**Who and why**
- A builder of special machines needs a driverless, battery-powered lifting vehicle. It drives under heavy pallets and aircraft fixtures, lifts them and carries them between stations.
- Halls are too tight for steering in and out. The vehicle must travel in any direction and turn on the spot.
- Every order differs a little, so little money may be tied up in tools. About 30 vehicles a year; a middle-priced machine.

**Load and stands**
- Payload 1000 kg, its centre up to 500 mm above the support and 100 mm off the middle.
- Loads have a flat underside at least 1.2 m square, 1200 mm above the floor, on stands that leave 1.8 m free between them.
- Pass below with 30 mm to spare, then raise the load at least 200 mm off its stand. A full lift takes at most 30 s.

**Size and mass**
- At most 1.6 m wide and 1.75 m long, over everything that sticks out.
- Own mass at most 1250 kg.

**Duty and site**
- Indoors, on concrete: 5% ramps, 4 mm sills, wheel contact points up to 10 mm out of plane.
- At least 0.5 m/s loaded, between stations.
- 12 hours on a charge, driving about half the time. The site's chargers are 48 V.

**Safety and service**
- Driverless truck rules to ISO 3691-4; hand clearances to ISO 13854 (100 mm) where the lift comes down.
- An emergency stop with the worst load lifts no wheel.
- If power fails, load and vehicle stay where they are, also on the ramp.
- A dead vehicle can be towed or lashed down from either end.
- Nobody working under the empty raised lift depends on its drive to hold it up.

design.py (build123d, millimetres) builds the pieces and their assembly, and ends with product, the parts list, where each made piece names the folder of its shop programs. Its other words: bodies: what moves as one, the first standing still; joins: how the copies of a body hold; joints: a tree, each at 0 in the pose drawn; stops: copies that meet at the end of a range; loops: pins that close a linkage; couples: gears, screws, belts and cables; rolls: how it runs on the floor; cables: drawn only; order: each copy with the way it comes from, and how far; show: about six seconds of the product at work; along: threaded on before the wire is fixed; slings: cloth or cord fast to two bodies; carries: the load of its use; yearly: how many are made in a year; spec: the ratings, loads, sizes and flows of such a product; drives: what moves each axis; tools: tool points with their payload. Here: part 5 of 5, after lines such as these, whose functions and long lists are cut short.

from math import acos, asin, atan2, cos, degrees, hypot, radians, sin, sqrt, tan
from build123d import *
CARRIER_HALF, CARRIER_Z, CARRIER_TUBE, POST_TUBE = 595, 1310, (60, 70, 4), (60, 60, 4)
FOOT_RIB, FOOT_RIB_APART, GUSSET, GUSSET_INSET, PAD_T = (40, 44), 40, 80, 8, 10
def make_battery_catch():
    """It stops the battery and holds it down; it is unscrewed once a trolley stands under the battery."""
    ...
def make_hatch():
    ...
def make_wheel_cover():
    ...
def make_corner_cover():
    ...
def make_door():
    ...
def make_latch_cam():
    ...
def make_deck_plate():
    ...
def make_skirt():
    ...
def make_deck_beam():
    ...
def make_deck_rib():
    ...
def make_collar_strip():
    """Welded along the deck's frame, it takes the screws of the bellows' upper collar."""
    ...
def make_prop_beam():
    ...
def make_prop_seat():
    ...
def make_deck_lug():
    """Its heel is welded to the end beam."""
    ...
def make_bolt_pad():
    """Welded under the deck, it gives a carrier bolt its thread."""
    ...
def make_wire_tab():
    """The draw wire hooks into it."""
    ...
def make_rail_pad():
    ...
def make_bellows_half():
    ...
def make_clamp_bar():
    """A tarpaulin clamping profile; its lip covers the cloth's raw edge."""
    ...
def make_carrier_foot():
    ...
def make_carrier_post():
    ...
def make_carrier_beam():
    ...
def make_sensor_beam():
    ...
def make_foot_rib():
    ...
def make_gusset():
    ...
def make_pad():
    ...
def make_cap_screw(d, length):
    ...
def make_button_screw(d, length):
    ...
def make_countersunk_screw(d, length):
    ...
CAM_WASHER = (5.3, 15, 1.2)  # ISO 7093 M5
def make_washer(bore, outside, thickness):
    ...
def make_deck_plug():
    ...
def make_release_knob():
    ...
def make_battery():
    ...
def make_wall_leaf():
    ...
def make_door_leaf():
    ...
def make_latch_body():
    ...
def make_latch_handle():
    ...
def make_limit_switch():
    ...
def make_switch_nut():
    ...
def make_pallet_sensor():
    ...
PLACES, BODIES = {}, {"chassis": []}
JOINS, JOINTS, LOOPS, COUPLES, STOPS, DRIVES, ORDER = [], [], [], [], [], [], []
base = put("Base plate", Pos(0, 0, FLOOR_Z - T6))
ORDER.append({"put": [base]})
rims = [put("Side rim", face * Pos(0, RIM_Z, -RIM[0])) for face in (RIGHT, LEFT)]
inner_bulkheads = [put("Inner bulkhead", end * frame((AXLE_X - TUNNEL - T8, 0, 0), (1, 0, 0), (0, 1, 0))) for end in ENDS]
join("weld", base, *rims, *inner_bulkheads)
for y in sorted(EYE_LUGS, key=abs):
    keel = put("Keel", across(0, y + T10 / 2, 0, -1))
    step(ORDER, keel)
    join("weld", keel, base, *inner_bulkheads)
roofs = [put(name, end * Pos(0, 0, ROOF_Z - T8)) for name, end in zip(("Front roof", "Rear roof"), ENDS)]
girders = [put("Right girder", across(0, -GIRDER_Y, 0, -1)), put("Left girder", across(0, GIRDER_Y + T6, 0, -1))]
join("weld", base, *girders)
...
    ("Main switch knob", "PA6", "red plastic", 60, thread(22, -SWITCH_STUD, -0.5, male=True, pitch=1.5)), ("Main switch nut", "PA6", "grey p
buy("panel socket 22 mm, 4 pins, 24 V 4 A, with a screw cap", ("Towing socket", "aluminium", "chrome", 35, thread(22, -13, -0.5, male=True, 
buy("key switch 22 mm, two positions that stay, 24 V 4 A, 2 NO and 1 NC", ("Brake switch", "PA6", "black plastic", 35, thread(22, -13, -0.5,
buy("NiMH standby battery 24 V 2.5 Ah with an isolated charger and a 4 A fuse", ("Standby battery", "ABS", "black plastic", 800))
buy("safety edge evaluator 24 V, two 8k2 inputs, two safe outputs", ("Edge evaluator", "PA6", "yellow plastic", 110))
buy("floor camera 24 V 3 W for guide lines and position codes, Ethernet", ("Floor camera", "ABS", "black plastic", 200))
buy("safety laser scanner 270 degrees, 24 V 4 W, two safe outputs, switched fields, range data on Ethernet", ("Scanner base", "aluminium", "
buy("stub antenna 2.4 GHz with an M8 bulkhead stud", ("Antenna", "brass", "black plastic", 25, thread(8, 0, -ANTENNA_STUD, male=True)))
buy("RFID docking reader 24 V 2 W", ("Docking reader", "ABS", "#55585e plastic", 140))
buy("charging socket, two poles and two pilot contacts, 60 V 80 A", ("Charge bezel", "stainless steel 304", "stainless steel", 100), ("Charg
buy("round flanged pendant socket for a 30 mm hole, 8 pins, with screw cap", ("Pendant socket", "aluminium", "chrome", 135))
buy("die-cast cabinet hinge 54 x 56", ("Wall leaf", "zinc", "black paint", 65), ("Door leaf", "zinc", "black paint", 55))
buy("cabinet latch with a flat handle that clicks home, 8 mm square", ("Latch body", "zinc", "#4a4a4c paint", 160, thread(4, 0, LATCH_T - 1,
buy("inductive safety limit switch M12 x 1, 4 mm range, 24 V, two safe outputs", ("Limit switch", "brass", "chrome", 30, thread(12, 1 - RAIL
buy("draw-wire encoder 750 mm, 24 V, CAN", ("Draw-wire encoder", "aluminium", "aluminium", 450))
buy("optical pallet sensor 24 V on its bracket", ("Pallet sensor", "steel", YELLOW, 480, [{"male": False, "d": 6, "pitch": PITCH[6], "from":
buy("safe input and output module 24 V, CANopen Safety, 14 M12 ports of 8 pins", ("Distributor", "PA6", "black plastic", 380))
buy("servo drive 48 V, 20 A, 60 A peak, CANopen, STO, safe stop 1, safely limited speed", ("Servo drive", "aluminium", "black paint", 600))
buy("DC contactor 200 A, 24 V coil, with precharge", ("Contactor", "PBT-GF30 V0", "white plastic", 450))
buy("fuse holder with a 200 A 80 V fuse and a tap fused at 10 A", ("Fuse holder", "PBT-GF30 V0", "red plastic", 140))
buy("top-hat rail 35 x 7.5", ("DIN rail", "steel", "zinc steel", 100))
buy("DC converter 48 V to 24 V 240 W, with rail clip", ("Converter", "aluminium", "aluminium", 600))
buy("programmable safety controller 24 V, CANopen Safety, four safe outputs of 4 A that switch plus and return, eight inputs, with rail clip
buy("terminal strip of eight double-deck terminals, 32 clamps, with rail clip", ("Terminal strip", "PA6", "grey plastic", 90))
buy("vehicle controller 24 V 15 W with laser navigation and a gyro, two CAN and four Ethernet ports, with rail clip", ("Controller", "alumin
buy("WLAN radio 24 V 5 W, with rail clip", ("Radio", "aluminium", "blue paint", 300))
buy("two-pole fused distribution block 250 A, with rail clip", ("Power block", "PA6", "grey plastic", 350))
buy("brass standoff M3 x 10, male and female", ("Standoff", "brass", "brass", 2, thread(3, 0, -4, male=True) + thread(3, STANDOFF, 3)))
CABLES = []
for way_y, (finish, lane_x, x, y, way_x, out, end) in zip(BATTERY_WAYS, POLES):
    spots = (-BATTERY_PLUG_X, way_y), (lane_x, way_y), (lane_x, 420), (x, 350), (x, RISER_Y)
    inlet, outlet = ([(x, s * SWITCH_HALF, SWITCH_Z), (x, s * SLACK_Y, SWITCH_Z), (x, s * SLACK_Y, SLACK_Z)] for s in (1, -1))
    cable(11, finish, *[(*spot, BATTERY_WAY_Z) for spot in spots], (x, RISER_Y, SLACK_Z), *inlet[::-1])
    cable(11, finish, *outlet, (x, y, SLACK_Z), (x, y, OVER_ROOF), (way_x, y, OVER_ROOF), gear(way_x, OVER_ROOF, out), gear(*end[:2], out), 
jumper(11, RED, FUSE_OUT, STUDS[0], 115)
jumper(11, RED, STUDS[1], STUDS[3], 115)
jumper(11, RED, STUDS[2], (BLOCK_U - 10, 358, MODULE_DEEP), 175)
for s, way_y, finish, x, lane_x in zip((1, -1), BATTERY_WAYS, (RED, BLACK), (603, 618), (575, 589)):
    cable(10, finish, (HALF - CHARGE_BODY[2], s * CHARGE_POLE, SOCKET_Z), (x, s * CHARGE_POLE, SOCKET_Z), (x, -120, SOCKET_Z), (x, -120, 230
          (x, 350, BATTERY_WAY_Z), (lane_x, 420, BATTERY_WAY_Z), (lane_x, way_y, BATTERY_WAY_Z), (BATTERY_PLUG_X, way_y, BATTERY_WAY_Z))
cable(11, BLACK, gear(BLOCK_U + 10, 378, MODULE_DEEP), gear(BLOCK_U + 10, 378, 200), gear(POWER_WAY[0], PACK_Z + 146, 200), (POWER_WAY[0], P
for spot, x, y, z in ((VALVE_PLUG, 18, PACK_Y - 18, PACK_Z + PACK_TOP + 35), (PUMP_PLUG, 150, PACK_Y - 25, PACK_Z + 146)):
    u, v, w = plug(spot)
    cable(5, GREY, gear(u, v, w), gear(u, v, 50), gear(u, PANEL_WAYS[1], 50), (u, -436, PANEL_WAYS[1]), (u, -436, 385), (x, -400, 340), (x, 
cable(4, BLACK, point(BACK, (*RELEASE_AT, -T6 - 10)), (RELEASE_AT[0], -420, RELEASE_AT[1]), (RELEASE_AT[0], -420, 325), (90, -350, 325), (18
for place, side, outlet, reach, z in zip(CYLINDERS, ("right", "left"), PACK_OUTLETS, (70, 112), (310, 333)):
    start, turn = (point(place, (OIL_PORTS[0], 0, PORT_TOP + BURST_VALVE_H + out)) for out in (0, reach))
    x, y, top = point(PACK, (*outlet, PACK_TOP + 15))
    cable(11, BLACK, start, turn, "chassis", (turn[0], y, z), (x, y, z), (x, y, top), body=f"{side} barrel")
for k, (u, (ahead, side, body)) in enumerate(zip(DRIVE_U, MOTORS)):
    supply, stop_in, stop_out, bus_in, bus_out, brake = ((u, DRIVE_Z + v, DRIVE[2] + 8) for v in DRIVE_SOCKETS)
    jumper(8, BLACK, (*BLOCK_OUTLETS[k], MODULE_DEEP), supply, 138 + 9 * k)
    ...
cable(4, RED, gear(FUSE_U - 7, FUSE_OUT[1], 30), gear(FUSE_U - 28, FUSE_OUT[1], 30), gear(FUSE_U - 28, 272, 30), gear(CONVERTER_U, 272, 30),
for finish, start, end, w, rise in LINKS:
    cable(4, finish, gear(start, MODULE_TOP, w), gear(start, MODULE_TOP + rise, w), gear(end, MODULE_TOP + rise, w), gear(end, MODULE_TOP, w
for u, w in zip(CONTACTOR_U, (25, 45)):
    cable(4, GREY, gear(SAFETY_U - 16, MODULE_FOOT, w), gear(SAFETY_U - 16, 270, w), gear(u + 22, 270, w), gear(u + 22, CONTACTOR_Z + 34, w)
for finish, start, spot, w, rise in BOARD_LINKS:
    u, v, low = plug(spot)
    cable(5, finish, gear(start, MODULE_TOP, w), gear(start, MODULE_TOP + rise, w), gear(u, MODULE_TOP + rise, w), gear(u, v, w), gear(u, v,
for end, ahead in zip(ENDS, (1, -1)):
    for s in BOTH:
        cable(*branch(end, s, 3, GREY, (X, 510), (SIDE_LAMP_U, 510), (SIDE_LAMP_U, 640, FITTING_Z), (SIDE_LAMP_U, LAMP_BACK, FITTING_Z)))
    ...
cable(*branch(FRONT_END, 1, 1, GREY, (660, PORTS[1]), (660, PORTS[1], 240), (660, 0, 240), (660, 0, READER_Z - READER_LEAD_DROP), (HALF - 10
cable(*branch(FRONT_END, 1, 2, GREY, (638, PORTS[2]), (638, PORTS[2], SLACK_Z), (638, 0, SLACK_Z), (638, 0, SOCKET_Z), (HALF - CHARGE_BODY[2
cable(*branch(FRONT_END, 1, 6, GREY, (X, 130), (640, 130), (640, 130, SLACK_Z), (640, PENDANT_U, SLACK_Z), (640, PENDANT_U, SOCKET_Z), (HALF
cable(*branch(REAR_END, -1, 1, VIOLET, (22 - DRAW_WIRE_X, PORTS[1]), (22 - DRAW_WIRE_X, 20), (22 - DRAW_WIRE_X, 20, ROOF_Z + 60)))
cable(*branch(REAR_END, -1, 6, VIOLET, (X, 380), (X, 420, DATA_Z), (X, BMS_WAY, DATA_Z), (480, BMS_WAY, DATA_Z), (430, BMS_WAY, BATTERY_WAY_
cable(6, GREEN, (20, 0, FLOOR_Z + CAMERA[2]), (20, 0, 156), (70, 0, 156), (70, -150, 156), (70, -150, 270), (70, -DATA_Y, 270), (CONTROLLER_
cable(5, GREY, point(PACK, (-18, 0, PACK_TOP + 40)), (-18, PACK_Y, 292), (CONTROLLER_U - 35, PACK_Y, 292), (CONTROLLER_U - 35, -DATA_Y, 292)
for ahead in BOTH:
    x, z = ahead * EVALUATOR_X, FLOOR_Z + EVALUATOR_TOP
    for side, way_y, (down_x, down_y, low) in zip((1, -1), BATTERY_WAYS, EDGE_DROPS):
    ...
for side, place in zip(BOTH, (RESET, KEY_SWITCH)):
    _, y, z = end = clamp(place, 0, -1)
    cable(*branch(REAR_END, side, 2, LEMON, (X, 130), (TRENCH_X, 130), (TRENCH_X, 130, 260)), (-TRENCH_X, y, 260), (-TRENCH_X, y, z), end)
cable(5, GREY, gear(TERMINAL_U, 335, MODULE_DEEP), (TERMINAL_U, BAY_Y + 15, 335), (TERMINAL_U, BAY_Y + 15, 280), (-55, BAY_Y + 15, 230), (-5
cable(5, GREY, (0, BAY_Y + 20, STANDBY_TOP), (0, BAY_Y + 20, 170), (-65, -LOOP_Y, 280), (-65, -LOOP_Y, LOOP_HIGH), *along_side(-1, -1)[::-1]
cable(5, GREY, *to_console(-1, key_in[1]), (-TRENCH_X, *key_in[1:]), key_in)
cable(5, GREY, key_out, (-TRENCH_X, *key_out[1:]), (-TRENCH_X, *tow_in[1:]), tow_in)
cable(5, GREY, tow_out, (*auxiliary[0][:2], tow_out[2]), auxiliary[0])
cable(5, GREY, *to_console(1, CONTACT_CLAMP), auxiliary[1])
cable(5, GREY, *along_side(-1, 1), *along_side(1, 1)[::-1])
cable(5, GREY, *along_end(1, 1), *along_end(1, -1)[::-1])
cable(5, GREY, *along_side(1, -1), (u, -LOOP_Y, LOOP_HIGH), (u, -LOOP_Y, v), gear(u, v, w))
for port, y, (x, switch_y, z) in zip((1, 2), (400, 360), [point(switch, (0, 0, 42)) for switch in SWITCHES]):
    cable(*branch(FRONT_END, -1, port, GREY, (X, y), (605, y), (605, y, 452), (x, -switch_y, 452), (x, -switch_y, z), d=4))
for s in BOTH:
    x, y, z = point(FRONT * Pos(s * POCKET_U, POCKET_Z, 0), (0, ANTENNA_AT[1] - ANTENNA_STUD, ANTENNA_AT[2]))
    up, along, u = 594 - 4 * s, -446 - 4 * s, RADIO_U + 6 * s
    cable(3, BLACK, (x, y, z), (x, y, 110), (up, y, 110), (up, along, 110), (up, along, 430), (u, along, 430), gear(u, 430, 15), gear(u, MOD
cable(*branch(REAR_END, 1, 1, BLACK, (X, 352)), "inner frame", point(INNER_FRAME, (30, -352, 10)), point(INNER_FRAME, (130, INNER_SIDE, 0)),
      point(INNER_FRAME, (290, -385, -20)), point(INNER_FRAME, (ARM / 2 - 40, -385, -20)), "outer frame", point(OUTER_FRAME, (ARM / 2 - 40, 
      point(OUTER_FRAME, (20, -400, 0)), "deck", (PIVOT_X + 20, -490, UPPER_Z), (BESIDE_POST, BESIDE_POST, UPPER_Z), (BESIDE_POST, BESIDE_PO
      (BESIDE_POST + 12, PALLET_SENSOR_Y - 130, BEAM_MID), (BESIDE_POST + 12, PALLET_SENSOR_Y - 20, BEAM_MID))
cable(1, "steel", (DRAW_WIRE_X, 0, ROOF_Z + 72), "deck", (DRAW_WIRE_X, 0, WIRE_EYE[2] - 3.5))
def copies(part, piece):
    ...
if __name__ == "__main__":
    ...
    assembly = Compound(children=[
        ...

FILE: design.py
        *copies(make_limit_switch(), "Limit switch"),  # Limit switch
        *copies(make_switch_nut(), "Switch nut"),  # Switch nut
        *copies(make_release_knob(), "Release knob"),  # Release knob
        *copies(make_battery(), "Battery"),  # Battery
        *copies(make_battery_catch(), "Battery catch"),  # Battery catch
        *copies(make_cap_screw(6, 12), "Cap screw M6x12"),  # Cap screw M6x12
        *copies(make_hatch(), "Hatch"),  # Hatch
        *copies(make_countersunk_screw(5, 10), "Hatch screw"),  # Hatch screw
        *copies(make_countersunk_screw(5, 10), "Countersunk screw M5x10"),  # Countersunk screw M5x10
        *copies(make_bellows_half(), "Bellows half"),  # Bellows half
        *copies(make_clamp_bar(), "Clamp bar"),  # Clamp bar
        *copies(make_button_screw(4, 12), "Button screw M4x12"),  # Button screw M4x12
        *copies(make_deck_plate(), "Deck plate"),  # Deck plate
        *copies(make_deck_plug(), "Deck plug"),  # Deck plug
        *copies(make_deck_beam(), "Deck beam"),  # Deck beam
        *copies(make_collar_strip(), "Collar strip"),  # Collar strip
        *copies(make_prop_beam(), "Prop beam"),  # Prop beam
        *copies(make_prop_seat(), "Prop seat"),  # Prop seat
        *copies(make_deck_rib(), "Deck rib"),  # Deck rib
        *copies(make_deck_lug(), "Deck lug"),  # Deck lug
        *copies(make_rail_pad(), "Rail pad"),  # Rail pad
        *copies(make_skirt(), "Skirt"),  # Skirt
        *copies(make_wire_tab(), "Wire tab"),  # Wire tab
        *copies(make_bolt_pad(), "Bolt pad"),  # Bolt pad
        *copies(make_sensor_beam(), "Sensor beam"),  # Sensor beam
        *copies(make_carrier_beam(), "Carrier beam"),  # Carrier beam
        *copies(make_carrier_post(), "Carrier post"),  # Carrier post
        *copies(make_carrier_foot(), "Carrier foot"),  # Carrier foot
        *copies(make_gusset(), "Gusset"),  # Gusset
        *copies(make_foot_rib(), "Foot rib"),  # Foot rib
        *copies(make_pad(), "Pad"),  # Pad
        *copies(make_pallet_sensor(), "Pallet sensor"),  # Pallet sensor
        *copies(make_cap_screw(12, 35), "Cap screw M12x35"),  # Cap screw M12x35
        *copies(make_wheel_cover(), "Wheel cover"),  # Wheel cover
        *copies(make_corner_cover(), "Corner cover"),  # Corner cover
        *copies(make_door(), "Door"),  # Door
        *copies(make_latch_body(), "Latch body"),  # Latch body
        *copies(make_latch_handle(), "Latch handle"),  # Latch handle
        *copies(make_latch_cam(), "Latch cam"),  # Latch cam
        *copies(make_washer(*CAM_WASHER), "Cam washer"),  # Cam washer
        *copies(make_button_screw(5, 8), "Button screw M5x8"),  # Button screw M5x8
        *copies(make_wall_leaf(), "Wall leaf"),  # Wall leaf
        *copies(make_door_leaf(), "Door leaf"),  # Door leaf
        *copies(make_countersunk_screw(5, 16), "Countersunk screw M5x16"),  # Countersunk screw M5x16
    ])

product = {
    "name": "Scissor-lift pallet transport AGV",
    "yearly": 30,
    "pieces": PIECES,

    "bodies": BODIES,
    "joins": JOINS,
    "joints": JOINTS,
    "stops": STOPS,
    "loops": LOOPS,
    "couples": COUPLES,
    "drives": DRIVES,
    "tools": [{"on": PADS[0], "at": [0, 0, CARRIER_Z + PAD_T], "payload_kg": 1000}],
    "rolls": {"along": [1, 0, 0], "wheels": WHEELS},
    "slings": [[half, "chassis", "deck"] for half in BELLOWS],
    # Rails: 51.2 V from the battery, 115 A rated and 195 A peak, through a 250 A main switch, a 200 A fuse and two contactors in series;
    #   24 V from the converter, 10 A, fed from the fused tap ahead of the contactors. Neither rail is tied to the chassis.
    # Wheel motors (20 A, 40 A peak each): a servo drive each, by a motor cable that holds the brake's pair too, and an encoder cable.
    # Pump (30 A): the power block, through its own starting relay.
    # The output board has three rails, each with its own plug, cable, fuse and return: the lamps' (1 A), from the terminal strip;
    #   the four brakes' (1.8 A) and the lift's (lowering valve and pump relay, 1 A), each from a safe output that switches plus and return.
    #   The safety controller reads both rails and the valve's switch back. The lift's rail is live only while the brakes' is dead.
    #   Its other two outputs work the contactors and, by the yellow chain, the drives' safe stop 1.
    # Each end has a distributor, a safe bus module with two-channel inputs, one port to a device: two stop buttons and the scanner's
    #   safe outputs and field inputs. The front one also takes limit switches, reader, pendant and the charging pilot; the rear one
    #   reset button, brake switch, draw wire, pallet sensor and BMS. The four 8k2 edges: two evaluators, and on to the safety controller.
    # A trunk has seven cores (24 V, 0 V, CAN high, low and shield, two for the lamps) and ends on the terminal strip,
    #   which feeds the safety controller, the controller, the lamps' rail and the standby battery's charger.
    # A stop: the lift's rail goes dead at once, and the drives brake at 1 m/s2 (0.10 g, 0.8 s at most); after 0.9 s their torque goes off,
    #   both contactors drop and the brakes close. The brakes alone give 0.14 g with the rated load, gear friction counted;
    # The scanners' fields follow the speed, with 0.30 m for braking at the top. The controller holds the vehicle to 0.61 m/s. The drives are safely held to 0.1 m/s unless the deck is at its lower limit switch,
    #   and to 0.05 m/s where the fields are muted: an edge then stops the vehicle in 7 of its 15 mm.
    #   The pendant's enabling switch backs the vehicle off an edge or out of a field at that speed. The charging pilot bars all travel.
    # Brake switch, for towing a dead vehicle: the standby battery (24 V, 1.8 A) opens the four brakes only while its key is turned, the hand switch in the towing socket is held,
    #   the main switch is off and no stop button is pressed, as all these contacts lie in its loop. Its NC contact bars the drives.
    # Guidance: both scanners' range data and the floor camera reach the controller by Ethernet. Antennas: the radio.
    # Pressure sensor: the controller, which stops lift and travel at 110% of the rated load's pressure for that height.
    "cables": CABLES,
    "order": ORDER,
    "carries": [{"on": PADS, "newtons": 9810}],
    "show": [
        {"move": {"lift": STROKE[0]}, "seconds": 1.5},
        {"move": {"roll": 700}, "seconds": 1.8},
        {"move": {"lift": STROKE[1]}, "seconds": 2},
        {"move": {"roll": 0}, "seconds": 1.8},
        {"move": {"lift": 0}, "seconds": 0.6},
    ],
    "spec": {"grams": 1100000, "volts": 48, "run_hours": 12},
}
